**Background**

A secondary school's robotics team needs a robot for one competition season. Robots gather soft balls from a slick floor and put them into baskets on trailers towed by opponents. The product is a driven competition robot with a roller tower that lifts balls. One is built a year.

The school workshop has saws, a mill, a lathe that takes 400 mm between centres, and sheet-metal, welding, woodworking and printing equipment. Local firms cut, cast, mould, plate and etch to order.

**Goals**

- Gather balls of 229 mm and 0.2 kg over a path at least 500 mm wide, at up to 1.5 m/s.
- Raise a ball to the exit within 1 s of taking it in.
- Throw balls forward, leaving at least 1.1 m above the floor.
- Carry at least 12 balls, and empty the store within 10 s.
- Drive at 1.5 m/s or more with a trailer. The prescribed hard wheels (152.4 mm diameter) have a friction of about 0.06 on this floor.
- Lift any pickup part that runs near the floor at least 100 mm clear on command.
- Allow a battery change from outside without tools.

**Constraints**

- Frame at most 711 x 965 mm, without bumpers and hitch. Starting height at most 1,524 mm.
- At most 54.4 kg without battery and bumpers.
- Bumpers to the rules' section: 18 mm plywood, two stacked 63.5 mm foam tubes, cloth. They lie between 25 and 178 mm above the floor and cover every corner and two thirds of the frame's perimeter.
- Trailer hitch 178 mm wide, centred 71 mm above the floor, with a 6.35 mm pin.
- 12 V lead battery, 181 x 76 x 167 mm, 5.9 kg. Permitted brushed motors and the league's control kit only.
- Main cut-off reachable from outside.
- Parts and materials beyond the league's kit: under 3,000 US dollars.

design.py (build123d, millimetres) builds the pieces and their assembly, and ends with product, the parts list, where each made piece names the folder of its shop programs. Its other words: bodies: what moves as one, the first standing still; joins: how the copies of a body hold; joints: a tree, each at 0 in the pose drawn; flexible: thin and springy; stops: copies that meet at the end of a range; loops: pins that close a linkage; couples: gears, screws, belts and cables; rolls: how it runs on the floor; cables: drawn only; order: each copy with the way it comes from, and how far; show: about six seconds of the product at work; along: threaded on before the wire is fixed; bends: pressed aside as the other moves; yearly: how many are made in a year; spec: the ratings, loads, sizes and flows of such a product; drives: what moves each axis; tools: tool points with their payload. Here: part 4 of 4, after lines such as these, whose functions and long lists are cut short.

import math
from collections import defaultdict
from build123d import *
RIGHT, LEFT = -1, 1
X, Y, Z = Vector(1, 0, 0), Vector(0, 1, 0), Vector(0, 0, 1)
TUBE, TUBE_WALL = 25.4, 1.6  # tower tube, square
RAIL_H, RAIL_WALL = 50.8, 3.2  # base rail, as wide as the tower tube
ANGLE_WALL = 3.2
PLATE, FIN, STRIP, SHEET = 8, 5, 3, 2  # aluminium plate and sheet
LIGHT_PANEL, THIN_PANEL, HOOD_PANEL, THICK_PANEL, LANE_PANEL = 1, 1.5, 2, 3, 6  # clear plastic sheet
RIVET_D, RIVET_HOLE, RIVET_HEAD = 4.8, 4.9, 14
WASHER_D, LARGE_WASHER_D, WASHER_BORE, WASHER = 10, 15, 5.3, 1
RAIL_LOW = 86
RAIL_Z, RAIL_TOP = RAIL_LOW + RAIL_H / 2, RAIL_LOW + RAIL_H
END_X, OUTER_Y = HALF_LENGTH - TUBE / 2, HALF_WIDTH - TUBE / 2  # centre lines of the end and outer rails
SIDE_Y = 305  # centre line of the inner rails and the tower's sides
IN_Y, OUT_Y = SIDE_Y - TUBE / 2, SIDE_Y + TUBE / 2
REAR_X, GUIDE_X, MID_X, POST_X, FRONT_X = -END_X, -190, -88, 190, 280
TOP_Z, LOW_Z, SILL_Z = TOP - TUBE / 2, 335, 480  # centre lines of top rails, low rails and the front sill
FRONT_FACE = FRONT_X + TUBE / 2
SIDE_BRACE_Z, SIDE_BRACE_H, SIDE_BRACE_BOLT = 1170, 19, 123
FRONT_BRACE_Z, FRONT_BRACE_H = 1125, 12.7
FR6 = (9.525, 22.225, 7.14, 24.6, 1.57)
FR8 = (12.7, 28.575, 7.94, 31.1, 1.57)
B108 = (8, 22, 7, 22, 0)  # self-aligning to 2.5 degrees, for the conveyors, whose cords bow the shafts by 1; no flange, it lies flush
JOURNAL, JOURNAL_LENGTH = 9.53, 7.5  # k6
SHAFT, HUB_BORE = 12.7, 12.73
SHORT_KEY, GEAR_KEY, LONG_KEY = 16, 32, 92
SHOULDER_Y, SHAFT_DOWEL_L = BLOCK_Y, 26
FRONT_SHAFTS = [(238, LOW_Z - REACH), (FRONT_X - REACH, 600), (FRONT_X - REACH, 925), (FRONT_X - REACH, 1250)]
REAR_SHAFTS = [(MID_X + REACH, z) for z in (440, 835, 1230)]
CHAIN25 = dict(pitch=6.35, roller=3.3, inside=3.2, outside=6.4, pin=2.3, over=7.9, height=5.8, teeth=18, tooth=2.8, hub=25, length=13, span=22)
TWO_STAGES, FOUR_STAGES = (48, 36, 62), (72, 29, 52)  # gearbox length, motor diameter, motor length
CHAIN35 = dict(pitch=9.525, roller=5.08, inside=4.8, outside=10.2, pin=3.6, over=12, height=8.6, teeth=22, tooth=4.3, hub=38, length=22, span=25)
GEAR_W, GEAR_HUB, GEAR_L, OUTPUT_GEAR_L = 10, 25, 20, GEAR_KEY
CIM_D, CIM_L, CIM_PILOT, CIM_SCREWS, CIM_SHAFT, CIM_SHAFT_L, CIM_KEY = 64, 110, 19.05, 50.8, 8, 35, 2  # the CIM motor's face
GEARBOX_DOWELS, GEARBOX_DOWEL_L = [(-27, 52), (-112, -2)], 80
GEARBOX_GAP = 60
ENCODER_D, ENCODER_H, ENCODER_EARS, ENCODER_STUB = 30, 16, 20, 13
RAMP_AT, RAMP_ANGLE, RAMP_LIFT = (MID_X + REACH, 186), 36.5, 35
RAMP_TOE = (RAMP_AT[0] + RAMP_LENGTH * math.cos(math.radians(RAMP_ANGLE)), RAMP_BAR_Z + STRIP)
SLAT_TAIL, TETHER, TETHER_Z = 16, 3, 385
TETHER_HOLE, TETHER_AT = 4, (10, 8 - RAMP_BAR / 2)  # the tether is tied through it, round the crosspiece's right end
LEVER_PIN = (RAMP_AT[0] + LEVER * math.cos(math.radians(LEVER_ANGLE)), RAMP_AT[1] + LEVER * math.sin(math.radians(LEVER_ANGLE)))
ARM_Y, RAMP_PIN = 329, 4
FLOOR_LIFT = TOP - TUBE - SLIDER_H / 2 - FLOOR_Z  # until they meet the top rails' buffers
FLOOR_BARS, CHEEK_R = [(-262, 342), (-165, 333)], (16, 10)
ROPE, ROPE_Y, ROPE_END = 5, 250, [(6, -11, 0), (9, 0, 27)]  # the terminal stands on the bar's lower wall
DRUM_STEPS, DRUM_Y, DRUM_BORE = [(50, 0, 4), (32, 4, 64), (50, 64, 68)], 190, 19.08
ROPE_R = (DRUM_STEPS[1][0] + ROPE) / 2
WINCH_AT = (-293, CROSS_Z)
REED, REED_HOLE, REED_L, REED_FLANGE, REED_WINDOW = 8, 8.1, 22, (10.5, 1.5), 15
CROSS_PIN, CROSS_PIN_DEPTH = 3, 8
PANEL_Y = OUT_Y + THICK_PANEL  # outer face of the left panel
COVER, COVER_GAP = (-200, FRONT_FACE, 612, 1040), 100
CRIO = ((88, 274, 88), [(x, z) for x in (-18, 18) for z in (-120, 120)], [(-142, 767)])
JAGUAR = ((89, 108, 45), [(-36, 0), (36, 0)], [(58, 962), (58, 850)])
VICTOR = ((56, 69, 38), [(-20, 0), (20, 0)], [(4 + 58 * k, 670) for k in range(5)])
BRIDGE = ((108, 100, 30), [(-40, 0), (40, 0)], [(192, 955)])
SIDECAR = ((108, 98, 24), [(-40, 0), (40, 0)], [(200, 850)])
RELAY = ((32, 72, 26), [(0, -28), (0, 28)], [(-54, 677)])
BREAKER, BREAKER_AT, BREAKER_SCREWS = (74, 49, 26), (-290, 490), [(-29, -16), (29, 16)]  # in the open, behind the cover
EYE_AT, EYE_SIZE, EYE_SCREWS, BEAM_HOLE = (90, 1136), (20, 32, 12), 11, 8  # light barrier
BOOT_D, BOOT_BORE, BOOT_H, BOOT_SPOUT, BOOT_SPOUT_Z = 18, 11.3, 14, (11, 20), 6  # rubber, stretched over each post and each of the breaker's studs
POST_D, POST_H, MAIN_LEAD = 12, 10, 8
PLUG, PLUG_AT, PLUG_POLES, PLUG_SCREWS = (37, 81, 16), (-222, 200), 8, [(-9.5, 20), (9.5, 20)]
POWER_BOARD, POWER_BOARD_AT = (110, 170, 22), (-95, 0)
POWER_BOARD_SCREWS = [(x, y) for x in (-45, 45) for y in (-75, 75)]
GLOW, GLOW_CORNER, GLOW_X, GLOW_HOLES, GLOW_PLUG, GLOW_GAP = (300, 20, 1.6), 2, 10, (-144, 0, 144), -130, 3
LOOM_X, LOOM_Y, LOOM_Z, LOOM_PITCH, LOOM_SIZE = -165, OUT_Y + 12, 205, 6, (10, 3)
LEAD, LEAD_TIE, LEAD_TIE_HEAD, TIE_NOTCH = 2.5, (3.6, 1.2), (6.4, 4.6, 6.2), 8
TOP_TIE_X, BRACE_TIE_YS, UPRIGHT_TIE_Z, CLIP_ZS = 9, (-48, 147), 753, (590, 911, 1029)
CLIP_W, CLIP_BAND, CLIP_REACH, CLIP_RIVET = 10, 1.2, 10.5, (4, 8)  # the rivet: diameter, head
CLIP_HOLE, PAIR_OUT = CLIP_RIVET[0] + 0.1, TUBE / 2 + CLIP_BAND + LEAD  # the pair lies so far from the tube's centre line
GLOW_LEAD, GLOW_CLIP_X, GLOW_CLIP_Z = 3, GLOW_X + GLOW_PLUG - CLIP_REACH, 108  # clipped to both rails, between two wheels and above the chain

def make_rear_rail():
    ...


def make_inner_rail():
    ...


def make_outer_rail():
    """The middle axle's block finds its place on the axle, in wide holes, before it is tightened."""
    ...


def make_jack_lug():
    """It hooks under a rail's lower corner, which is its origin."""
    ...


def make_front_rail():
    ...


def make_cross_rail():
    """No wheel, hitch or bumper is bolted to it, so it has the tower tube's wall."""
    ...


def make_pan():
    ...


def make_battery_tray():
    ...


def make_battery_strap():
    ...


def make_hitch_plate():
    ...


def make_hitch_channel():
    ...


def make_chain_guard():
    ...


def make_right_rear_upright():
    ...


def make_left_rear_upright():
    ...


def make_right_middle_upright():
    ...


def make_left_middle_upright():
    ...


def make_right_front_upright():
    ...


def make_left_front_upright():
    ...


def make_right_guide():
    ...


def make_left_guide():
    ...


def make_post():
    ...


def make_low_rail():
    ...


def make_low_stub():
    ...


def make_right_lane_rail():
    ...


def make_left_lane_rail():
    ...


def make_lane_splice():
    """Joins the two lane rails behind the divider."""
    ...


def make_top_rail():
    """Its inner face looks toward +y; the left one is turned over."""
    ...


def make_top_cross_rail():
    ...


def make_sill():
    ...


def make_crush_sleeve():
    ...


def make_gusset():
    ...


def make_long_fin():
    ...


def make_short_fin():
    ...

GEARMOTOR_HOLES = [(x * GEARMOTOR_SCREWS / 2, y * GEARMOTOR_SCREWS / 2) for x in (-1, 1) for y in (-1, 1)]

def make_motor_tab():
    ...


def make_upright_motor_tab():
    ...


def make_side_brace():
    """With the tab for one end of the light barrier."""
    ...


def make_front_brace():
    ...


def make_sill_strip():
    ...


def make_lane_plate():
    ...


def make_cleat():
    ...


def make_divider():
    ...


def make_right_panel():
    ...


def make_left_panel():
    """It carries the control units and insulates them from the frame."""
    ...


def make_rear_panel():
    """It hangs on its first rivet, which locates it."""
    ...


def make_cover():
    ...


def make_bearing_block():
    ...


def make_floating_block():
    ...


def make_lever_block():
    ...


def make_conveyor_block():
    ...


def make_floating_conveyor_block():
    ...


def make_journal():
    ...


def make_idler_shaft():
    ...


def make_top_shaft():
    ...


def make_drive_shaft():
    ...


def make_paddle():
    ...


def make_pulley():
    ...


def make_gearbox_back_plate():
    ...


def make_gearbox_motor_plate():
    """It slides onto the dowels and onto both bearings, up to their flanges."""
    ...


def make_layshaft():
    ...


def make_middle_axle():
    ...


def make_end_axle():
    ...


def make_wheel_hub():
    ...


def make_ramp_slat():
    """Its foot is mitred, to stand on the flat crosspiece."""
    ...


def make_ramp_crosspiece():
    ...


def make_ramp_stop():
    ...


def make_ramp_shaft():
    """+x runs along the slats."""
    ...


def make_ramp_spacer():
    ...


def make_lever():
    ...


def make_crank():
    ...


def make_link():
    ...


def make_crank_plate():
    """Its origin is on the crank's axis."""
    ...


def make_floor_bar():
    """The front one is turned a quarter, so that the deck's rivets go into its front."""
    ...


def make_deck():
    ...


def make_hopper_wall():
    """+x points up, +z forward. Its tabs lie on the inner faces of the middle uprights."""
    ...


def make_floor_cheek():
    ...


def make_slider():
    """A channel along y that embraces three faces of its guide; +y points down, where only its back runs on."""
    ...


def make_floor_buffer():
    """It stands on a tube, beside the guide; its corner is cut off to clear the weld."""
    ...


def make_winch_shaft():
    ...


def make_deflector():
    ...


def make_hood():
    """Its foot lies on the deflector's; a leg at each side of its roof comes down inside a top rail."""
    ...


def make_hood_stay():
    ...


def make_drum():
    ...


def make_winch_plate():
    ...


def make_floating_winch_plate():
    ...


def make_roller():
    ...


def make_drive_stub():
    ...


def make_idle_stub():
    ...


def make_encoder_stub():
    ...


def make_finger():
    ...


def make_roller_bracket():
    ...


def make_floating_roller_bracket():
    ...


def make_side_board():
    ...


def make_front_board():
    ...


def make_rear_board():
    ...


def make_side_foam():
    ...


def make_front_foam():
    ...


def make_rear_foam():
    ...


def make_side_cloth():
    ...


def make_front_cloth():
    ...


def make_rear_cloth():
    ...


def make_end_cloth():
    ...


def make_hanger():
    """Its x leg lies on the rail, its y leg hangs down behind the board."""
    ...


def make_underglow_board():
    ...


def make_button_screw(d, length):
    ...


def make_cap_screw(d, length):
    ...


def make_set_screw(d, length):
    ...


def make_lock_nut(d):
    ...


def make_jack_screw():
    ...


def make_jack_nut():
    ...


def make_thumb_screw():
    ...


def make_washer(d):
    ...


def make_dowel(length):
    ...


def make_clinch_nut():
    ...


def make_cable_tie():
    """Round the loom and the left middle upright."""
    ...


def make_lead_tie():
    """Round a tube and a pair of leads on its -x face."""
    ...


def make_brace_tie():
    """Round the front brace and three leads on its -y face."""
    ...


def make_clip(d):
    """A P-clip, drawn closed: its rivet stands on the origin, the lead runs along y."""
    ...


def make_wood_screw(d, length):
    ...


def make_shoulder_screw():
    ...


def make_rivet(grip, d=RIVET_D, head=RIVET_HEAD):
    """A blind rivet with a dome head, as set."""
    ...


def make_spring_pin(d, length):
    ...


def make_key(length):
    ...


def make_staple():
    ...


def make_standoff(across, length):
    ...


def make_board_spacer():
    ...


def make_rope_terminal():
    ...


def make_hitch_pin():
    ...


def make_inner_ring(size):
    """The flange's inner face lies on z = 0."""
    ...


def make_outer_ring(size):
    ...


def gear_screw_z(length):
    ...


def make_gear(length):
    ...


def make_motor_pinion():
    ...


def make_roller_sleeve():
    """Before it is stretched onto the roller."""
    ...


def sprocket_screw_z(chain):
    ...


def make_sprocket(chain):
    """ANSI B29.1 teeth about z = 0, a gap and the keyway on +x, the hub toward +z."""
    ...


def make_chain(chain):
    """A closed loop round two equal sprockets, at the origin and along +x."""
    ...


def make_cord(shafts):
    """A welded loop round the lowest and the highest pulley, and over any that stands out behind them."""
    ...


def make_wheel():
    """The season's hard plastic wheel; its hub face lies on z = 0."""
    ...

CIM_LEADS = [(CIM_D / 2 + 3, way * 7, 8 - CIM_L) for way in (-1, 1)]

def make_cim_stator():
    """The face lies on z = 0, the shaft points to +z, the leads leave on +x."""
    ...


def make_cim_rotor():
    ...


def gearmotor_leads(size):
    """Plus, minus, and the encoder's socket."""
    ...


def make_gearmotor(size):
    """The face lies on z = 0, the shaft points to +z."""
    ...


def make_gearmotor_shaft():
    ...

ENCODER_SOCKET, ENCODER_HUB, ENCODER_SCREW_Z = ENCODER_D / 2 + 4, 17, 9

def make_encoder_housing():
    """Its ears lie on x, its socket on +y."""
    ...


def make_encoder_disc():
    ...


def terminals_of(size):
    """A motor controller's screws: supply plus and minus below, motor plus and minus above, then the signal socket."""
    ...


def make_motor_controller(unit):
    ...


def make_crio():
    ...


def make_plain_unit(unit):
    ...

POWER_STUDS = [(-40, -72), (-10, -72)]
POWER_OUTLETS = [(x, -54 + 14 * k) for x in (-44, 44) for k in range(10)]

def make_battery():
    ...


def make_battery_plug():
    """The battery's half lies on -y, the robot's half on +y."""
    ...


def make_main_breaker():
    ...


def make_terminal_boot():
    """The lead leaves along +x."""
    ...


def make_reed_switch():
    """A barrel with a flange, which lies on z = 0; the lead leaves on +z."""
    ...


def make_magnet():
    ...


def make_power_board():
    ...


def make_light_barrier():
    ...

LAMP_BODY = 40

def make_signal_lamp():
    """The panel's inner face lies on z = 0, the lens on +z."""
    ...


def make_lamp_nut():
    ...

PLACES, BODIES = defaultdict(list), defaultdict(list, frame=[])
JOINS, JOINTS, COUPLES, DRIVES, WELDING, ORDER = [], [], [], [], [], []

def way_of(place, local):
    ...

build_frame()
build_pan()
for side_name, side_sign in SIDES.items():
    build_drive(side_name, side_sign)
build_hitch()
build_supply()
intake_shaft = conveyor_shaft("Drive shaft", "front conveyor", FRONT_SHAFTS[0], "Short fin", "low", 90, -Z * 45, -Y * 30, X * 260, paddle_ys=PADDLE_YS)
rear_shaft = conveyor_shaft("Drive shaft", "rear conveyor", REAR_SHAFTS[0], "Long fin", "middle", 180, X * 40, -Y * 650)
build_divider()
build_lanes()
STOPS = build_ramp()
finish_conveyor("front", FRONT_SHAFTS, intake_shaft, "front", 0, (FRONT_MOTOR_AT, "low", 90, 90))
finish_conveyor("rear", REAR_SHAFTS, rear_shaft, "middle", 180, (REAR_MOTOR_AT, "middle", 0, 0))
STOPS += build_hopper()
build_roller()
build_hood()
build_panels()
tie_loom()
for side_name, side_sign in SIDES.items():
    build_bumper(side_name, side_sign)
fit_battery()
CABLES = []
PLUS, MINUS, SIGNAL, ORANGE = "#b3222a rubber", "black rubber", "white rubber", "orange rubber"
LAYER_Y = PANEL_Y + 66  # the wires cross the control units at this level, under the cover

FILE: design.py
LOOM = [(LOOM_X + LOOM_PITCH * k, LOOM_Y + LOOM_PITCH * row, LOOM_Z + LOOM_PITCH * row) for row in range(LOOM_SIZE[1]) for k in range(LOOM_SIZE[0])]  # each wire's place

def cable(d, finish, *corners):
    """Straight runs between the corners, with round bends."""
    corners = [Vector(corner) for corner in corners]
    ways = [(b - a).normalized() for a, b in zip(corners, corners[1:])]
    through = [(corners[0], ways[0])]
    for k, corner in enumerate(corners[1:-1], 1):
        bend = math.radians(ways[k - 1].get_angle(ways[k]))
        room = min((corner - corners[k - 1]).length * (0.95 if k == 1 else 0.48), (corners[k + 1] - corner).length * (0.95 if k == len(ways) - 1 else 0.48))
        back = min(max(5 * d * math.tan(bend / 2), 3 * d), room)
        through += [(corner - ways[k - 1] * back, ways[k - 1]), (corner + ways[k] * back, ways[k])]
    through.append((corners[-1], ways[-1]))
    CABLES.append({"d": d, "finish": finish, "through": [["frame", tuple(at), tuple(way)] for at, way in through]})


def on(copy, *spot):
    piece, number = copy.rsplit("-", 1)
    return (PLACES[piece][int(number) - 1] * Pos(*spot)).position


def terminal(copy, k):
    size = (JAGUAR if copy.startswith("Jaguar") else VICTOR)[0]
    return on(copy, *terminals_of(size)[k], size[2] + 2)


def down_to(end):
    """From the wires' level onto a unit on the left panel."""
    return [(end.X, LAYER_Y, end.Z), end]


def up_the_loom(start, end):
    """From a place in the base, up beside the left middle upright, to a unit on the panel."""
    x, y, z = LOOM.pop(0)
    riser = -74 + len(LOOM) % 6 * 5
    rise = max(z, start.Z + 45) if start.Z < 200 else z
    base = [start, (start.X, start.Y, rise)] if start.Z < 200 else [start]
    turn = [(x, start.Y + 30, rise)] if abs(start.X - x) > 45 else []
    return base + turn + [(x, y - 50, z), (x, y, z), (x, y, 520), (riser, LAYER_Y, 590), (riser, LAYER_Y, end.Z), *down_to(end)]


def from_above(start, end, x):
    """From a gearmotor on the top rail, down the outside of the left panel."""
    return [start, start - Z * 40, (x, OUT_Y + 16, 1290), (x, OUT_Y + 16, 1130), (x, LAYER_Y, 1060), (x, LAYER_Y, end.Z), *down_to(end)]


def along_the_top(start, end, y):
    """From the roller's gearmotor along the left top rail, down beside the front upright and in under the cover."""
    return [start, start - Z * 40, (20, y, 1300), (FRONT_FACE, y, 1300), (FRONT_FACE, y, 1120), (end.X, LAYER_Y, 1060), *down_to(end)]


def across_the_front(rise):
    """From the right upright along the front brace, under its ties."""
    x, tied, z = FRONT_FACE + 9, FRONT_FACE + STRIP + LEAD / 2, FRONT_BRACE_Z + rise
    return [(FRONT_FACE - 12, -OUT_Y - 14, z + 20), (x, -OUT_Y - 14, z), (x, -220, z - 18), (tied, BRACE_TIE_YS[0] - 40, z), (tied, BRACE_TIE_YS[1] + 40, z), (x, 270, z)]


def out_of_boot(number):
    """Where a lead lies on its post, and the way it leaves."""
    return on(f"Terminal boot-{number}", POST_D / 2, 0, BOOT_SPOUT_Z), way_of(PLACES["Terminal boot"][number - 1], X)


def wire_supply():
    (live, down), (switched, _), (plus, _), (minus, slant) = (out_of_boot(number) for number in range(1, 5))
    inlets = [on("Power distribution board-1", *at, POWER_BOARD[2] + POST_H) for at in POWER_STUDS]
    (plus_in, plus_out), (minus_in, minus_out) = ([on("Battery plug-1", pole * PLUG_POLES, way * PLUG[1] / 2, PLUG[2] / 2) for way in (-1, 1)] for pole in (-1, 1))
    room, aside = Y * 32, minus + slant * 40
    cable(MAIN_LEAD, PLUS, plus, (plus.X, plus_in.Y - room.Y, plus.Z), plus_in - room, plus_in)
    cable(MAIN_LEAD, MINUS, minus, aside, (aside.X, minus_in.Y - room.Y, minus.Z), minus_in - room, minus_in)
    cable(MAIN_LEAD, PLUS, plus_out, plus_out + room, plus_out + room + Z * 130, live + down * 200, live)
    cable(MAIN_LEAD, PLUS, switched, switched + down * 200, (-280, 230, 195), (-178, 200, 195), (-178, inlets[0].Y + 60, 195), inlets[0] + Z * 77, inlets[0])
    cable(MAIN_LEAD, MINUS, minus_out, minus_out + room, minus_out + room + Z * 75, (-168, 200, 169), (-168, inlets[1].Y + 40, 169), inlets[1] + Z * 51, inlets[1])


def wire_up():
    outlet = iter(on("Power distribution board-1", *at, POWER_BOARD[2] + POST_H) for at in POWER_OUTLETS)
    pins = iter(on("Digital sidecar-1", x, y, SIDECAR[0][2]) for y in (-38, -26, 26, 38) for x in range(-40, 41, 20))
    jaguars, victors = [f"Jaguar-{k}" for k in (1, 2)], [f"Victor-{k}" for k in range(1, 6)]
    for controller in jaguars + victors:
        for pole, finish in enumerate((PLUS, MINUS)):
            cable(4.5 if controller in jaguars else 3.5, finish, *up_the_loom(next(outlet), terminal(controller, pole)))
        cable(2, SIGNAL, *down_to(next(pins))[::-1], *down_to(terminal(controller, 4) - Y * 2))
    for end in (on("Wireless bridge-1", 40, -35, BRIDGE[0][2]), on("Digital sidecar-1", 44, 0, SIDECAR[0][2]), on("Relay-1", 0, -26, RELAY[0][2])):
        cable(4, MINUS, *up_the_loom(next(outlet), end))
    crio = lambda z: on("cRIO-1", -CRIO[0][0] / 2, z, LAYER_Y - PANEL_Y)
    cable(4, MINUS, *up_the_loom(next(outlet), crio(-100))[:-2], crio(-100))
    for finish, d, start, end in (("grey rubber", 1.5, crio(83), on("Digital sidecar-1", 10, 0, SIDECAR[0][2])), ("#2f5fa8 rubber", 5, crio(125), on("Wireless bridge-1", 40, 20, BRIDGE[0][2]))):
        cable(d, finish, start, start + X * 40, *down_to(end))
    cable(2, SIGNAL, *down_to(next(pins))[::-1], *down_to(on("Relay-1", 0, 0, RELAY[0][2])))
    lamp = on("Signal lamp-1", 0, 0, -LAMP_BODY)
    cable(3, MINUS, *down_to(next(pins))[::-1], *down_to(lamp))

    for pole, finish in enumerate((PLUS, MINUS)):
        for k, jaguar in enumerate(jaguars, 1):
            lead = on(f"Drive motor-{k}", *CIM_LEADS[pole])
            cable(4.5, finish, lead, *up_the_loom(lead + way_of(PLACES["Drive motor"][k - 1], X) * 85, terminal(jaguar, 2 + pole)))
        lead = on("Gearmotor 256-1", *gearmotor_leads(FOUR_STAGES)[pole])
        cable(3.5, finish, *from_the_ramp_motor(lead, terminal(victors[0], 2 + pole)))
        front, rear, winch = (on(f"Gearmotor 36-{k}", *gearmotor_leads(TWO_STAGES)[pole]) for k in (1, 2, 3))
        end = terminal(victors[1], 2 + pole)
        cable(3.5, finish, rear, (end.X, rear.Y, rear.Z), (end.X, LAYER_Y, 640), *down_to(end))
        cable(3.5, finish, *from_above(winch, terminal(victors[2], 2 + pole), -72 + 5 * pole))
        cable(3.5, finish, *along_the_top(on("Gearmotor 16-1", *gearmotor_leads(TWO_STAGES)[pole]), terminal(victors[3], 2 + pole), OUT_Y + 16 - 4 * pole))
        end = terminal(victors[4], 2 + pole)
        cable(3.5, ORANGE, front, front + Z * 30, (FRONT_FACE + 5, OUT_Y + 30, 490 + 30 * pole), (end.X, LAYER_Y, 580), *down_to(end))
    cable(2.5, SIGNAL, *from_the_ramp_motor(on("Gearmotor 256-1", *gearmotor_leads(FOUR_STAGES)[2]), next(pins)))
    cable(2.5, SIGNAL, *from_above(on("Gearmotor 36-3", *gearmotor_leads(TWO_STAGES)[2]), next(pins), -62))

    for k, side in enumerate((RIGHT, LEFT), 1):
        socket = on(f"Encoder housing-{k}", 0, ENCODER_SOCKET, ENCODER_H / 2)
        cable(2.5, SIGNAL, socket, socket - X * 20, (socket.X - 20, side * 150, socket.Z), (socket.X - 20, side * 150, 168), *up_the_loom(Vector(-125, side * 150, 168), next(pins)))
        pad = Vector(GLOW_X + GLOW_PLUG, side * OUTER_Y, RAIL_LOW - GLOW_GAP - GLOW[2])
        y, z = side * (OUTER_Y - TUBE / 2 - CLIP_BAND - GLOW_LEAD / 2), RAIL_TOP + CLIP_BAND + GLOW_LEAD / 2
        loop = [pad, pad - Z * 22, (pad.X, y - side * 6, pad.Z - 22), (pad.X, y, RAIL_LOW + 4), (pad.X, y, z)]
        cable(GLOW_LEAD, MINUS, *loop, *up_the_loom(Vector(pad.X, side * 250, z), on("Relay-1", 6 * side, 26, RELAY[0][2])))

    ramp, *floor = (on(f"Reed switch-{k}", 0, 0, REED_FLANGE[1]) for k in (1, 2, 3))
    cable(LEAD, SIGNAL, ramp, *up_the_loom(ramp + Y * 60, next(pins)))
    for switch, z in zip(floor, (580, 1060)):
        end = next(pins)
        cable(LEAD, SIGNAL, switch, switch + Y * 30, (-68, LAYER_Y, z), (-68, LAYER_Y, end.Z), *down_to(end))

    socket = on("Encoder housing-3", 0, ENCODER_SOCKET, ENCODER_H / 2)
    for finish, way in ((PLUS, -1), (SIGNAL, 1)):
        start, out, end = socket - Z * way * LEAD / 2, PAIR_OUT + way * LEAD / 2, next(pins)
        y, z, x = -SIDE_Y - out, TOP_Z - CLIP_REACH, FRONT_X + out
        right = [start, start - X * 25, (-25, y - 4, 1375), (-25, y, z), (45, y, z), (150, y - 9, 1322), (205, y - 9, 1290)]
        left = [(x, SIDE_Y + CLIP_REACH, 1085), (x, SIDE_Y + CLIP_REACH, 540), (x, PANEL_Y + 30, 540), (end.X, LAYER_Y, 600)]
        cable(LEAD, finish, *right, *across_the_front(min(way, 0) * LEAD), *left, *down_to(end))
    right, left = (on(f"Light barrier-{k}", EYE_SIZE[0] / 2, 0, EYE_SIZE[2] / 2) for k in (1, 2))
    cable(LEAD, MINUS, right, right + X * 20, (150, right.Y, SIDE_BRACE_Z), (250, right.Y, SIDE_BRACE_Z - 6), *across_the_front(LEAD),
          (FRONT_FACE + 9, OUT_Y + 24, FRONT_BRACE_Z), (FRONT_X - 18, OUT_Y + 24, 1070), (FRONT_X - 18, LAYER_Y, 1000), *down_to(next(pins)))
    cable(LEAD, MINUS, left, left + X * 25, (left.X + 25, LAYER_Y, 1060), *down_to(next(pins)))


def rig():
    """The hopper floor hangs on two ropes. A white tether, tied round the right front upright and through the crosspiece, is taut when the ramp is down."""
    for k, side in enumerate((RIGHT, LEFT), 1):
        end = on(f"Rope terminal-{k}", 0, 0, ROPE_END[1][2])
        drum = Vector(WINCH_AT[0] + ROPE_R, side * (DRUM_Y + 3 * ROPE), WINCH_AT[1])
        way = tuple((drum - end).normalized())
        CABLES.append({"d": ROPE, "finish": "black rubber", "through": [["hopper floor", tuple(end), way], ["winch", tuple(drum), way]]})
    face = -OUT_Y - LIGHT_PANEL - TETHER / 2
    knot, tip = Vector(FRONT_X + 6, face, TETHER_Z), on("Ramp crosspiece-1", *TETHER_AT, STRIP)
    cable(TETHER, "white plastic", knot + Vector(-40, 0, 18), knot, (FRONT_FACE + TETHER, face, TETHER_Z), (FRONT_FACE + TETHER, -IN_Y, TETHER_Z))
    edge = Vector(knot.X, face, LOW_Z - TUBE / 2)
    way = tuple((tip - edge).normalized())
    CABLES.append({"d": TETHER, "finish": "white plastic", "through": [["frame", tuple(knot), tuple(-Z)], ["frame", tuple(edge), way], ["ramp", tuple(tip), way]]})


def from_the_ramp_motor(lead, end):
    """Forward first, and across in front of the battery."""
    return [lead, lead + Z * 30, (-150, lead.Y, lead.Z + 30), *up_the_loom(Vector(-150, lead.Y + 90, 240), end)]


wire_supply()
wire_up()
rig()


def copies(piece, shape):
    return [place * shape for place in PLACES[piece]]


if __name__ == "__main__":
    assembly = Compound(children=[
        *copies("Rear rail", make_rear_rail()),  # Rear rail
        *copies("Inner rail", make_inner_rail()),  # Inner rail
        *copies("Outer rail", make_outer_rail()),  # Outer rail
        *copies("Front rail", make_front_rail()),  # Front rail
        *copies("Cross rail", make_cross_rail()),  # Cross rail
        *copies("Right rear upright", make_right_rear_upright()),  # Right rear upright
        *copies("Left rear upright", make_left_rear_upright()),  # Left rear upright
        *copies("Right middle upright", make_right_middle_upright()),  # Right middle upright
        *copies("Left middle upright", make_left_middle_upright()),  # Left middle upright
        *copies("Right front upright", make_right_front_upright()),  # Right front upright
        *copies("Left front upright", make_left_front_upright()),  # Left front upright
        *copies("Post", make_post()),  # Post
        *copies("Low rail", make_low_rail()),  # Low rail
        *copies("Low stub", make_low_stub()),  # Low stub
        *copies("Right lane rail", make_right_lane_rail()),  # Right lane rail
        *copies("Left lane rail", make_left_lane_rail()),  # Left lane rail
        *copies("Lane splice", make_lane_splice()),  # Lane splice
        *copies("Top rail", make_top_rail()),  # Top rail
        *copies("Top cross rail", make_top_cross_rail()),  # Top cross rail
        *copies("Sill", make_sill()),  # Sill
        *copies("Gusset", make_gusset()),  # Gusset
        *copies("Long fin", make_long_fin()),  # Long fin
        *copies("Short fin", make_short_fin()),  # Short fin
        *copies("Motor tab", make_motor_tab()),  # Motor tab
        *copies("Upright motor tab", make_upright_motor_tab()),  # Upright motor tab
        *copies("Jack lug", make_jack_lug()),  # Jack lug
        *copies("Ramp stop", make_ramp_stop()),  # Ramp stop
        *copies("Right guide", make_right_guide()),  # Right guide
        *copies("Left guide", make_left_guide()),  # Left guide
        *copies("Hitch plate", make_hitch_plate()),  # Hitch plate
        *copies("Hitch channel", make_hitch_channel()),  # Hitch channel
        *copies("Side brace", make_side_brace()),  # Side brace
        *copies("Front brace", make_front_brace()),  # Front brace
        *copies("Sill strip", make_sill_strip()),  # Sill strip
        *copies("Cleat", make_cleat()),  # Cleat
        *copies("Bearing block", make_bearing_block()),  # Bearing block
        *copies("Floating block", make_floating_block()),  # Floating block
        *copies("Conveyor block", make_conveyor_block()),  # Conveyor block
        *copies("Floating conveyor block", make_floating_conveyor_block()),  # Floating conveyor block
        *copies("Lever block", make_lever_block()),  # Lever block
        *copies("Pulley", make_pulley()),  # Pulley
        *copies("Gearbox back plate", make_gearbox_back_plate()),  # Gearbox back plate
        *copies("Gearbox motor plate", make_gearbox_motor_plate()),  # Gearbox motor plate
        *copies("Wheel hub", make_wheel_hub()),  # Wheel hub
        *copies("Ramp spacer", make_ramp_spacer()),  # Ramp spacer
        *copies("Lever", make_lever()),  # Lever
        *copies("Link", make_link()),  # Link
        *copies("Crank plate", make_crank_plate()),  # Crank plate
        *copies("Winch shaft", make_winch_shaft()),  # Winch shaft
        *copies("Roller", make_roller()),  # Roller
        *copies("Roller bracket", make_roller_bracket()),  # Roller bracket
        *copies("Floating roller bracket", make_floating_roller_bracket()),  # Floating roller bracket
        *copies("Hood stay", make_hood_stay()),  # Hood stay
        *copies("Hanger", make_hanger()),  # Hanger
        *copies("Drum", make_drum()),  # Drum
        *copies("Winch plate", make_winch_plate()),  # Winch plate
        *copies("Floating winch plate", make_floating_winch_plate()),  # Floating winch plate
        *copies("Crank", make_crank()),  # Crank
        *copies("Ramp slat", make_ramp_slat()),  # Ramp slat
        *copies("Ramp crosspiece", make_ramp_crosspiece()),  # Ramp crosspiece
        *copies("Floor bar", make_floor_bar()),  # Floor bar
        *copies("Floor cheek", make_floor_cheek()),  # Floor cheek
        *copies("Pan", make_pan()),  # Pan
        *copies("Battery tray", make_battery_tray()),  # Battery tray
        *copies("Battery strap", make_battery_strap()),  # Battery strap
        *copies("Layshaft", make_layshaft()),  # Layshaft
        *copies("Middle axle", make_middle_axle()),  # Middle axle
        *copies("End axle", make_end_axle()),  # End axle
        *copies("Journal", make_journal()),  # Journal
        *copies("Drive stub", make_drive_stub()),  # Drive stub
        *copies("Idle stub", make_idle_stub()),  # Idle stub
        *copies("Encoder stub", make_encoder_stub()),  # Encoder stub
        *copies("Drive shaft", make_drive_shaft()),  # Drive shaft
        *copies("Ramp shaft", make_ramp_shaft()),  # Ramp shaft
        *copies("Idler shaft", make_idler_shaft()),  # Idler shaft
        *copies("Top shaft", make_top_shaft()),  # Top shaft
        *copies("Crush sleeve", make_crush_sleeve()),  # Crush sleeve
        *copies("Right panel", make_right_panel()),  # Right panel
        *copies("Left panel", make_left_panel()),  # Left panel
        *copies("Rear panel", make_rear_panel()),  # Rear panel
        *copies("Cover", make_cover()),  # Cover
        *copies("Lane plate", make_lane_plate()),  # Lane plate
        *copies("Deflector", make_deflector()),  # Deflector
        *copies("Hood", make_hood()),  # Hood
        *copies("Deck", make_deck()),  # Deck
        *copies("Hopper wall", make_hopper_wall()),  # Hopper wall
        *copies("Side board", make_side_board()),  # Side board
        *copies("Front board", make_front_board()),  # Front board
        *copies("Rear board", make_rear_board()),  # Rear board
        *copies("Divider", make_divider()),  # Divider
        *copies("Side foam", make_side_foam()),  # Side foam
        *copies("Front foam", make_front_foam()),  # Front foam
        *copies("Rear foam", make_rear_foam()),  # Rear foam
        *copies("Side cloth", make_side_cloth()),  # Side cloth
        *copies("Front cloth", make_front_cloth()),  # Front cloth
        *copies("Rear cloth", make_rear_cloth()),  # Rear cloth
        *copies("End cloth", make_end_cloth()),  # End cloth
        *copies("Slider", make_slider()),  # Slider
        *copies("Chain guard", make_chain_guard()),  # Chain guard
        *copies("Finger", make_finger()),  # Finger
        *copies("Paddle", make_paddle()),  # Paddle
        *copies("Floor buffer", make_floor_buffer()),  # Floor buffer
        *copies("Underglow board", make_underglow_board()),  # Underglow board
        *copies("Screw M3x8", make_button_screw(3, 8)),  # Screw M3x8
        *copies("Screw M3x10", make_button_screw(3, 10)),  # Screw M3x10
        *copies("Screw M4x10", make_button_screw(4, 10)),  # Screw M4x10
        *copies("Screw M5x8", make_button_screw(5, 8)),  # Screw M5x8
        *copies("Screw M5x10", make_button_screw(5, 10)),  # Screw M5x10
        *copies("Screw M5x12", make_button_screw(5, 12)),  # Screw M5x12
        *copies("Screw M5x16", make_button_screw(5, 16)),  # Screw M5x16
        *copies("Screw M5x35", make_button_screw(5, 35)),  # Screw M5x35
        *copies("Screw M5x40", make_button_screw(5, 40)),  # Screw M5x40
        *copies("Screw M5x45", make_button_screw(5, 45)),  # Screw M5x45
        *copies("Wheel screw", make_cap_screw(5, 30)),  # Wheel screw
        *copies("Bumper bolt", make_cap_screw(6, 65)),  # Bumper bolt
        *copies("Set screw", make_set_screw(5, 6)),  # Set screw
        *copies("Encoder set screw", make_set_screw(3, 4)),  # Encoder set screw
        *copies("Crank set screw", make_set_screw(4, 5)),  # Crank set screw
        *copies("Lock nut M5", make_lock_nut(5)),  # Lock nut M5
        *copies("Lock nut M6", make_lock_nut(6)),  # Lock nut M6
        *copies("Clinch nut", make_clinch_nut()),  # Clinch nut
        *copies("Washer M5", make_washer(WASHER_D)),  # Washer M5
        *copies("Large washer", make_washer(LARGE_WASHER_D)),  # Large washer
        *copies("Jack screw", make_jack_screw()),  # Jack screw
        *copies("Jack nut", make_jack_nut()),  # Jack nut
        *copies("Thumb screw", make_thumb_screw()),  # Thumb screw
        *copies("Corner screw", make_wood_screw(3, 40)),  # Corner screw
        *copies("Hanger screw", make_wood_screw(4, 18)),  # Hanger screw
        *copies("Shoulder screw", make_shoulder_screw()),  # Shoulder screw
        *copies("Panel rivet", make_rivet(THIN_PANEL + TUBE_WALL)),  # Panel rivet
        *copies("Right panel rivet", make_rivet(LIGHT_PANEL + TUBE_WALL)),  # Right panel rivet
        *copies("Wall rivet", make_rivet(STRIP + TUBE_WALL)),  # Wall rivet
        *copies("Cleat rivet", make_rivet(ANGLE_WALL + TUBE_WALL)),  # Cleat rivet
        *copies("Pan rivet", make_rivet(SHEET + RAIL_WALL)),  # Pan rivet
        *copies("Cross rail rivet", make_rivet(SHEET + TUBE_WALL)),  # Cross rail rivet
        *copies("Guard rivet", make_rivet(THICK_PANEL + RAIL_WALL)),  # Guard rivet
        *copies("Plate rivet", make_rivet(FIN + TUBE_WALL)),  # Plate rivet
        *copies("Right brace rivet", make_rivet(STRIP + LIGHT_PANEL + TUBE_WALL)),  # Right brace rivet
        *copies("Left brace rivet", make_rivet(STRIP + THICK_PANEL + TUBE_WALL)),  # Left brace rivet
        *copies("Lane rivet", make_rivet(LANE_PANEL + TUBE_WALL)),  # Lane rivet
        *copies("Hood rivet", make_rivet(HOOD_PANEL + TUBE_WALL)),  # Hood rivet
        *copies("Stay rivet", make_rivet(HOOD_PANEL + STRIP)),  # Stay rivet
        *copies("Clip rivet", make_rivet(2 * CLIP_BAND + TUBE_WALL, *CLIP_RIVET)),  # Clip rivet
        *copies("Rail clip rivet", make_rivet(2 * CLIP_BAND + RAIL_WALL, *CLIP_RIVET)),  # Rail clip rivet
        *copies("Slat pin", make_spring_pin(RAMP_PIN, 20)),  # Slat pin
        *copies("Lever pin", make_spring_pin(RAMP_PIN, 24)),  # Lever pin
        *copies("Stub pin", make_spring_pin(CROSS_PIN, 18)),  # Stub pin
        *copies("Shaft dowel", make_dowel(SHAFT_DOWEL_L)),  # Shaft dowel
        *copies("Gearbox dowel", make_dowel(GEARBOX_DOWEL_L)),  # Gearbox dowel
        *copies("Short key", make_key(SHORT_KEY)),  # Short key
        *copies("Gear key", make_key(GEAR_KEY)),  # Gear key
        *copies("Long key", make_key(LONG_KEY)),  # Long key
        *copies("Staple", make_staple()),  # Staple
        *copies("Gearbox standoff", make_standoff(10, GEARBOX_GAP)),  # Gearbox standoff
        *copies("Cover standoff", make_standoff(12, COVER_GAP)),  # Cover standoff
        *copies("Board spacer", make_board_spacer()),  # Board spacer
        *copies("Cable tie", make_cable_tie()),  # Cable tie
        *copies("Lead tie", make_lead_tie()),  # Lead tie
        *copies("Brace tie", make_brace_tie()),  # Brace tie
        *copies("Clip 3", make_clip(GLOW_LEAD)),  # Clip 3
        *copies("Clip 5", make_clip(2 * LEAD)),  # Clip 5
        *copies("Rope terminal", make_rope_terminal()),  # Rope terminal
        *copies("Hitch pin", make_hitch_pin()),  # Hitch pin
        *copies("FR6 inner ring", make_inner_ring(FR6)),  # FR6 inner ring
        *copies("FR6 outer ring", make_outer_ring(FR6)),  # FR6 outer ring
        *copies("FR8 inner ring", make_inner_ring(FR8)),  # FR8 inner ring
        *copies("FR8 outer ring", make_outer_ring(FR8)),  # FR8 outer ring
        *copies("108 inner ring", make_inner_ring(B108)),  # 108 inner ring
        *copies("108 outer ring", make_outer_ring(B108)),  # 108 outer ring
        *copies("Gear", make_gear(GEAR_L)),  # Gear
        *copies("Output gear", make_gear(OUTPUT_GEAR_L)),  # Output gear
        *copies("Motor pinion", make_motor_pinion()),  # Motor pinion
        *copies("Roller sleeve", make_roller_sleeve()),  # Roller sleeve
        *copies("Wheel sprocket", make_sprocket(CHAIN35)),  # Wheel sprocket
        *copies("Sprocket", make_sprocket(CHAIN25)),  # Sprocket
        *copies("Wheel chain", make_chain(CHAIN35)),  # Wheel chain
        *copies("Chain", make_chain(CHAIN25)),  # Chain
        *copies("Front cord", make_cord(FRONT_SHAFTS)),  # Front cord
        *copies("Rear cord", make_cord(REAR_SHAFTS)),  # Rear cord
        *copies("Wheel", make_wheel()),  # Wheel
        *copies("Drive motor", make_cim_stator()),  # Drive motor
        *copies("Drive motor rotor", make_cim_rotor()),  # Drive motor rotor
        *copies("Gearmotor 16", make_gearmotor(TWO_STAGES)),  # Gearmotor 16
        *copies("Gearmotor 16 shaft", make_gearmotor_shaft()),  # Gearmotor 16 shaft
        *copies("Gearmotor 36", make_gearmotor(TWO_STAGES)),  # Gearmotor 36
        *copies("Gearmotor 36 shaft", make_gearmotor_shaft()),  # Gearmotor 36 shaft
        *copies("Gearmotor 256", make_gearmotor(FOUR_STAGES)),  # Gearmotor 256
        *copies("Gearmotor 256 shaft", make_gearmotor_shaft()),  # Gearmotor 256 shaft
        *copies("Encoder housing", make_encoder_housing()),  # Encoder housing
        *copies("Encoder disc", make_encoder_disc()),  # Encoder disc
        *copies("Battery", make_battery()),  # Battery
        *copies("Battery plug", make_battery_plug()),  # Battery plug
        *copies("Main breaker", make_main_breaker()),  # Main breaker
        *copies("Terminal boot", make_terminal_boot()),  # Terminal boot
        *copies("Power distribution board", make_power_board()),  # Power distribution board
        *copies("cRIO", make_crio()),  # cRIO
        *copies("Jaguar", make_motor_controller(JAGUAR)),  # Jaguar
        *copies("Victor", make_motor_controller(VICTOR)),  # Victor
        *copies("Wireless bridge", make_plain_unit(BRIDGE)),  # Wireless bridge
        *copies("Digital sidecar", make_plain_unit(SIDECAR)),  # Digital sidecar
        *copies("Relay", make_plain_unit(RELAY)),  # Relay
        *copies("Light barrier", make_light_barrier()),  # Light barrier
        *copies("Reed switch", make_reed_switch()),  # Reed switch
        *copies("Magnet", make_magnet()),  # Magnet
        *copies("Signal lamp", make_signal_lamp()),  # Signal lamp
        *copies("Lamp nut", make_lamp_nut()),  # Lamp nut
    ])


def made(material, finish, *names):
    return {name: {"folder": name.lower().replace(" ", "_"), "material": material, "finish": finish} for name in names}


def bought(name, material, finish, grams, *threads):
    return {"bought": name, "material": material, "finish": finish, "grams": grams, **({"threads": list(threads)} if threads else {})}


def plated(name):
    return {"bought": name, "finish": "zinc steel"}


def thread(d, start, end, male=False):
    return {"male": male, "d": d, "pitch": {3: 0.5, 4: 0.7, 5: 0.8, 6: 1, 22: 1}[d], "from": list(start), "to": list(end)}


def tapped(d, places, depth):
    return [thread(d, (*at, 0), (*at, depth)) for at in places]


def standoff(across, length, grams):
    return bought(f"aluminium round standoff {across} x {length}, tapped M5 at both ends", "aluminium", "aluminium", grams, thread(5, (0, 0, 0), (0, 0, 15)), thread(5, (0, 0, length), (0, 0, length - 15)))


def rivet_entry(length, d=RIVET_D, head=RIVET_HEAD):
    return bought(f"blind rivet {d} x {length}, dome head {head}, aluminium", "aluminium", "aluminium", 1) | {"set": True}


def gear_entry(length, material, finish, teeth, grams):
    z = gear_screw_z(length)
    return bought(f"spur gear module 1, 88 teeth, face 10, {length} over the hub, bore 12.7, keyway 3.2, {teeth}", material, finish, grams, thread(5, (0, GEAR_HUB / 2, z), (0, SHAFT / 2, z)))


def sprocket_entry(size, chain, material, finish, grams):
    z = sprocket_screw_z(chain)
    return bought(f"sprocket {size}, {chain['teeth']} teeth, bore 12.7, keyway 3.2, {material}", material, finish, grams, thread(5, (0, chain["hub"] / 2, z), (0, SHAFT / 2, z)))


AL, BLACK, RED, BRIGHT = "aluminium 6061-T6", "black paint", "#9c2420 paint", "aluminium"
CIM = "CIM brushed DC motor 12 V 337 W, 5310 rpm, 2.4 N m stall"
GEARMOTORS = {16: "planetary gear motor RS-550 12 V 250 W, 16:1, 1206 rpm", 36: "planetary gear motor RS-550 12 V 250 W, 36:1, 536 rpm, with Hall encoder",
              256: "planetary gear motor RS-395 12 V 48 W, 256:1, 60 rpm, with Hall encoder"}
ENCODER = "optical kit encoder 360 lines 5 V, bore 9.525"
LAMP = "signal lamp 22 mm, LED, 12 V, amber, screw terminals"

product = {
    "name": "Competition robot",
    "yearly": 1,
    "pieces": {
        **made(AL, BLACK, "Rear rail", "Inner rail", "Outer rail", "Front rail", "Cross rail", "Right rear upright", "Left rear upright", "Right middle upright",
               "Left middle upright", "Right front upright", "Left front upright", "Post", "Low rail", "Low stub", "Right lane rail", "Left lane rail", "Lane splice",
               "Top rail", "Top cross rail", "Sill", "Gusset", "Long fin", "Short fin", "Motor tab", "Upright motor tab", "Jack lug", "Ramp stop"),
        **made(AL, BRIGHT, "Right guide", "Left guide", "Hitch plate", "Hitch channel", "Side brace", "Front brace", "Sill strip", "Cleat", "Bearing block",
               "Lever block", "Pulley", "Gearbox back plate", "Gearbox motor plate", "Wheel hub", "Ramp spacer", "Lever", "Link", "Crank plate", "Winch shaft", "Roller",
               "Roller bracket", "Hanger", "Floating block", "Conveyor block", "Floating conveyor block", "Floating roller bracket", "Hood stay", "Idler shaft"),
        **made(AL, "black anodised aluminium", "Drum", "Winch plate", "Floating winch plate"),
        **made("aluminium 7075-T6", BRIGHT, "Crank"),
        **made(AL, RED, "Ramp slat", "Ramp crosspiece", "Floor bar", "Floor cheek"),
        **made("aluminium 5052-H32", BRIGHT, "Pan", "Battery tray", "Battery strap"),
        **made("steel C45", "steel", "Layshaft", "Middle axle", "End axle", "Journal", "Drive stub", "Idle stub", "Encoder stub"),
        **made("steel C45", "zinc steel", "Drive shaft", "Top shaft", "Ramp shaft"),
        **made("structural steel S355", "zinc steel", "Crush sleeve"),
        **made("PC", "clear", "Right panel", "Left panel", "Rear panel", "Cover", "Lane plate"),
        **made("PET", "clear", "Deflector", "Hood", "Deck", "Hopper wall"),
        **made("plywood", "plywood", "Side board", "Front board", "Rear board"),
        **made("plywood", "#c98d6b paint", "Divider"),
        **made("foam", "orange foam", "Side foam", "Front foam", "Rear foam"),
        **made("fabric", "#74343c fabric", "Side cloth", "Front cloth", "Rear cloth", "End cloth"),
        **made("acetal (POM)", "white plastic", "Slider"),
        **made("acetal (POM)", "#2f5fa8 plastic", "Chain guard"),
        **made("rubber NR", "#b3222a rubber", "Finger", "Paddle", "Floor buffer"),
        **made("FR4", "red", "Underglow board"),
        "Screw M3x8": plated("ISO7380 M3x8"),
        "Screw M3x10": plated("ISO7380 M3x10"),
        "Screw M4x10": plated("ISO7380 M4x10"),
        "Screw M5x8": plated("ISO7380 M5x8"),
        "Screw M5x10": plated("ISO7380 M5x10"),
        "Screw M5x12": plated("ISO7380 M5x12"),
        "Screw M5x16": plated("ISO7380 M5x16"),
        "Screw M5x35": plated("ISO7380 M5x35"),
        "Screw M5x40": plated("ISO7380 M5x40"),
        "Screw M5x45": plated("ISO7380 M5x45"),
        "Wheel screw": {"bought": "ISO4762 M5x30"},
        "Bumper bolt": plated("ISO4762 M6x65"),
        "Set screw": {"bought": "ISO4026 M5x6"},
        "Encoder set screw": {"bought": "ISO4026 M3x4"},
        "Crank set screw": {"bought": "ISO4026 M4x5"},
        "Lock nut M5": {"bought": "ISO7040 M5"},
        "Lock nut M6": {"bought": "ISO7040 M6"},
        "Clinch nut": {"bought": "CLINCH M5"},
        "Washer M5": {"bought": "ISO7089 M5"},
        "Large washer": bought("large or penny washer ISO7093 M5, 15 x 1, zinc steel", "mild steel", "zinc steel", 1.2),
        "Jack screw": plated("ISO4017 M5x25"),
        "Jack nut": plated("ISO4032 M5"),
        "Thumb screw": bought("knurled thumb screw M5 x 10, with collar and locking patch, head 20 x 11.5", "stainless steel 303", "stainless steel", 15.4, thread(5, (0, 0, 0), (0, 0, -10), True)),
        "Corner screw": {"bought": "WOOD 3x40"},
        "Hanger screw": {"bought": "WOOD 4x18"},
        "Shoulder screw": bought("shoulder screw 8 x 6, M6, 12.9, with locking patch", "steel", "blackened steel", 9, thread(6, (0, 0, 0), (0, 0, -PLATE), True)),
        "Panel rivet": rivet_entry(8),
        "Right panel rivet": rivet_entry(8),
        "Cross rail rivet": rivet_entry(8),
        "Hood rivet": rivet_entry(8),
        "Wall rivet": rivet_entry(10),
        "Cleat rivet": rivet_entry(10),
        "Pan rivet": rivet_entry(10),
        "Stay rivet": rivet_entry(10),
        "Right brace rivet": rivet_entry(10),
        "Guard rivet": rivet_entry(12),
        "Plate rivet": rivet_entry(12),
        "Lane rivet": rivet_entry(12),
        "Left brace rivet": rivet_entry(12),
        "Clip rivet": rivet_entry(8, *CLIP_RIVET),
        "Rail clip rivet": rivet_entry(10, *CLIP_RIVET),
        "Shaft dowel": {"bought": "ISO2338 8x26"},
        "Gearbox dowel": {"bought": "ISO2338 8x80"},
        "Slat pin": bought("slotted spring pin ISO 8752 4 x 20", "spring steel", "blackened steel", 1.2),
        "Lever pin": bought("slotted spring pin ISO 8752 4 x 24", "spring steel", "blackened steel", 1.4),
        "Stub pin": bought("slotted spring pin ISO 8752 3 x 18", "spring steel", "blackened steel", 0.6),
        "Short key": bought("parallel key 1/8 inch square x 16, round ends", "steel", "steel", 1.2),
        "Gear key": bought("parallel key 1/8 inch square x 32, round ends", "steel", "steel", 2.4),
        "Long key": bought("parallel key 1/8 inch square x 92, round ends", "steel", "steel", 7),
        "Staple": bought("staple 80/10, crown 12.8 x leg 10, upholstery", "zinc steel", "zinc steel", 0.15),
        "Gearbox standoff": standoff(10, GEARBOX_GAP, 11),
        "Cover standoff": standoff(12, COVER_GAP, 29),
        "Board spacer": bought("nylon spacer sleeve M3 x 3", "PA6", "white plastic", 0.1),
        "Cable tie": bought("black nylon tie strap 4.8 wide, 300 long, closed round a square tube and the loom", "PA6", "black plastic", 2),
        "Lead tie": bought("white nylon tie strap 3.6 wide, 200 long, closed round a square tube and two leads", "PA6", "white plastic", 0.7) | {"flexible": True},
        "Brace tie": bought("white nylon tie strap 3.6 wide, 140 long, closed round a flat bar and three leads", "PA6", "white plastic", 0.4) | {"flexible": True},
        "Clip 3": bought("black nylon loop clamp for a 3 mm lead, 10 wide, hole 4.4", "PA6", "black plastic", 0.5),
        "Clip 5": bought("black nylon loop clamp for a 5 mm lead, 10 wide, hole 4.4", "PA6", "black plastic", 0.6),
        "Rope terminal": bought("crimped rope terminal for 5 mm rope, with stud M6 x 11", "steel", "zinc steel", 12, thread(6, (0, 0, 0), (0, 0, ROPE_END[0][1]), True)),
        "Hitch pin": bought("detent pin 1/4 inch, grip 32, with ring", "steel", "zinc steel", 15),
        "FR6 inner ring": bought("flanged ball bearing FR6-ZZ, 9.525 x 22.225 x 7.14", "steel", "steel", 4),

        "FR6 outer ring": bought("flanged ball bearing FR6-ZZ, 9.525 x 22.225 x 7.14", "steel", "steel", 8),
        "FR8 inner ring": bought("flanged ball bearing FR8-ZZ, 12.7 x 28.575 x 7.94", "steel", "steel", 7),
        "FR8 outer ring": bought("flanged ball bearing FR8-ZZ, 12.7 x 28.575 x 7.94", "steel", "steel", 14),
        "108 inner ring": bought("self-aligning ball bearing 108, 8 x 22 x 7, clearance C3", "steel", "steel", 5),
        "108 outer ring": bought("self-aligning ball bearing 108, 8 x 22 x 7, clearance C3", "steel", "steel", 9),
        "Gear": gear_entry(GEAR_L, "aluminium 7075-T6", "grey anodised aluminium", "aluminium, hard anodised", 133),
        "Output gear": gear_entry(OUTPUT_GEAR_L, "steel", "steel", "steel, teeth hardened", 410),
        "Motor pinion": bought("spur pinion module 1, 18 teeth, face 12, bore 8, keyway 2, hardened", "steel", "steel", 19),
        "Roller sleeve": bought("latex rubber tubing, bore 18, wall 2, 48 long", "rubber NR", "black rubber", 5.7),
        "Wheel sprocket": sprocket_entry("ANSI 35", CHAIN35, "aluminium 7075-T6", BRIGHT, 89),
        "Sprocket": sprocket_entry("ANSI 25", CHAIN25, "steel", "steel", 48),
        "Wheel chain": bought("roller chain ANSI 35, 72 pitches, with connecting link", "steel", "grey steel", 225),
        "Chain": bought("roller chain ANSI 25, 62 pitches, with connecting link", "steel", "grey steel", 55),
        "Front cord": bought("round drive belt 6 mm, polyurethane cord, 2110 long before 4% stretch", "polyurethane", "black rubber", 68),
        "Rear cord": bought("round drive belt 6 mm, polyurethane cord, 1730 long before 4% stretch", "polyurethane", "#b9bab0 rubber", 56),
        "Wheel": bought("Rover wheel 152.4 x 38, acetal tread, bore 28.6, six holes on 47.6", "acetal (POM)", "white plastic", 330),
        "Drive motor": bought(CIM, "steel", "black paint", 1260, *tapped(5, [(0, way * CIM_SCREWS / 2) for way in (-1, 1)], -10)),
        "Drive motor rotor": bought(CIM, "steel", "steel", 22),
        "Gearmotor 16": bought(GEARMOTORS[16], "steel", "black paint", 470, *tapped(5, GEARMOTOR_HOLES, -10)),
        "Gearmotor 16 shaft": bought(GEARMOTORS[16], "steel", "steel", 60),
        "Gearmotor 36": bought(GEARMOTORS[36], "steel", "black paint", 490, *tapped(5, GEARMOTOR_HOLES, -10)),
        "Gearmotor 36 shaft": bought(GEARMOTORS[36], "steel", "steel", 60),
        "Gearmotor 256": bought(GEARMOTORS[256], "steel", "aluminium", 520, *tapped(5, GEARMOTOR_HOLES, -10)),
        "Gearmotor 256 shaft": bought(GEARMOTORS[256], "steel", "steel", 60),
        "Encoder housing": bought(ENCODER, "PC", "black plastic", 14),
        "Encoder disc": bought(ENCODER, "aluminium", "aluminium", 4, thread(3, (0, -ENCODER_HUB / 2, ENCODER_SCREW_Z), (0, -JOURNAL / 2, ENCODER_SCREW_Z))),
        "Battery": bought("sealed lead battery 12 V 18 Ah, 181 x 76 x 167", "ABS", "black plastic", 5900),
        "Battery plug": bought("battery connector pair SB50, two poles, 6 AWG, 120 A", "PC", "#b3222a plastic", 110, *tapped(3, PLUG_SCREWS, 8)),
        "Main breaker": bought("main circuit breaker and switch 120 A", "bakelite", "black plastic", 190, *tapped(5, BREAKER_SCREWS, 10)),
        "Terminal boot": bought("insulating terminal boot for a 6 AWG lug", "rubber EPDM", "black rubber", 3),
        "Power distribution board": bought("power distribution board 12 V 120 A with 20 to 40 A branch breakers and 24 V supply", "ABS", "#2f5fa8 plastic", 850, *tapped(5, POWER_BOARD_SCREWS, 10)),
        "cRIO": bought("cRIO-FRC controller 24 V 20 W with eight module slots", "ABS", "#c9ccd2 paint", 1700, *tapped(4, CRIO[1], 8)),
        "Jaguar": bought("Jaguar motor controller 12 V 40 A, 100 A peak", "ABS", "white plastic", 200, *tapped(4, JAGUAR[1], 8)),
        "Victor": bought("Victor 884 motor controller 12 V 40 A", "ABS", "white plastic", 115, *tapped(4, VICTOR[1], 8)),
        "Wireless bridge": bought("wireless bridge 12 V 6 W", "ABS", "white plastic", 220, *tapped(4, BRIDGE[1], 8)),
        "Digital sidecar": bought("digital sidecar breakout 12 V 5 W", "ABS", "white plastic", 130, *tapped(4, SIDECAR[1], 8)),
        "Relay": bought("Spike relay module 12 V 20 A, with a 1 A blade fuse", "ABS", "#2f5fa8 plastic", 55, *tapped(4, RELAY[1], 8)),
        "Light barrier": bought("through-beam photoelectric sensor head 5 V", "ABS", "light grey plastic", 20, *tapped(3, [(0, way * EYE_SCREWS) for way in (-1, 1)], 8)),
        "Reed switch": bought("recessed reed switch 8 x 22 with lead, closes within 20 of its magnet, 5 V", "ABS", "white plastic", 3),
        "Magnet": {"bought": "MAGNET 10x3"},
        "Signal lamp": bought(LAMP, "PC", "orange plastic", 35, thread(22, (0, 0, 0), (0, 0, -20), True)),
        "Lamp nut": bought(LAMP, "PA6", "orange plastic", 3, thread(22, (0, 0, 0), (0, 0, 8))),
    },
    "bodies": dict(BODIES),
    "joins": JOINS,
    "joints": JOINTS,
    "stops": STOPS,
    "loops": [{"between": ["link", "ramp"], "at": [LEVER_PIN[0], -ARM_Y - PLATE, LEVER_PIN[1]], "axis": [0, 1, 0]}],
    "couples": COUPLES,
    "bends": [[copy, "Ramp crosspiece-1"] for copy in BODIES["front conveyor"] if copy.startswith("Paddle")],  # their tips brush the raised ramp
    "drives": DRIVES,
    "rolls": {"along": [1, 0, 0], "wheels": [[body, copy] for body, own in BODIES.items() for copy in own if copy.startswith("Wheel-")]},  # it also turns, by skidding
    "tools": [{"on": "Floor bar-2", "at": [(FLOOR_BARS[0][0] + FLOOR_BARS[1][0]) / 2, 0, FLOOR_BARS[0][1]], "payload_kg": 1.6},  # eight balls
              {"on": "Ramp crosspiece-1", "at": [RAMP_TOE[0], 0, RAMP_TOE[1]], "payload_kg": 0.4}],  # two balls
    "cables": CABLES,
    "order": WELDING + ORDER,
    "show": [
        {"light": True, "seconds": 0.3},
        {"move": {"roll": 500, "front conveyor": 720, "rear conveyor": -720}, "seconds": 1.5},
        {"move": {"ramp": RAMP_LIFT, "front conveyor": 1440, "rear conveyor": -1440, "top roller": 720}, "seconds": 1.2},
        {"move": {"ramp": 0, "front conveyor": 2160, "rear conveyor": -2160, "top roller": 1440}, "seconds": 1},
        {"move": {"hopper floor": FLOOR_LIFT, "front conveyor": 3240, "rear conveyor": -1080, "top roller": -720}, "seconds": 1.8},
        {"move": {"hopper floor": 0, "roll": 0}, "seconds": 1.5},
    ],
    "spec": {"grams": 64000, "volts": 12},
}
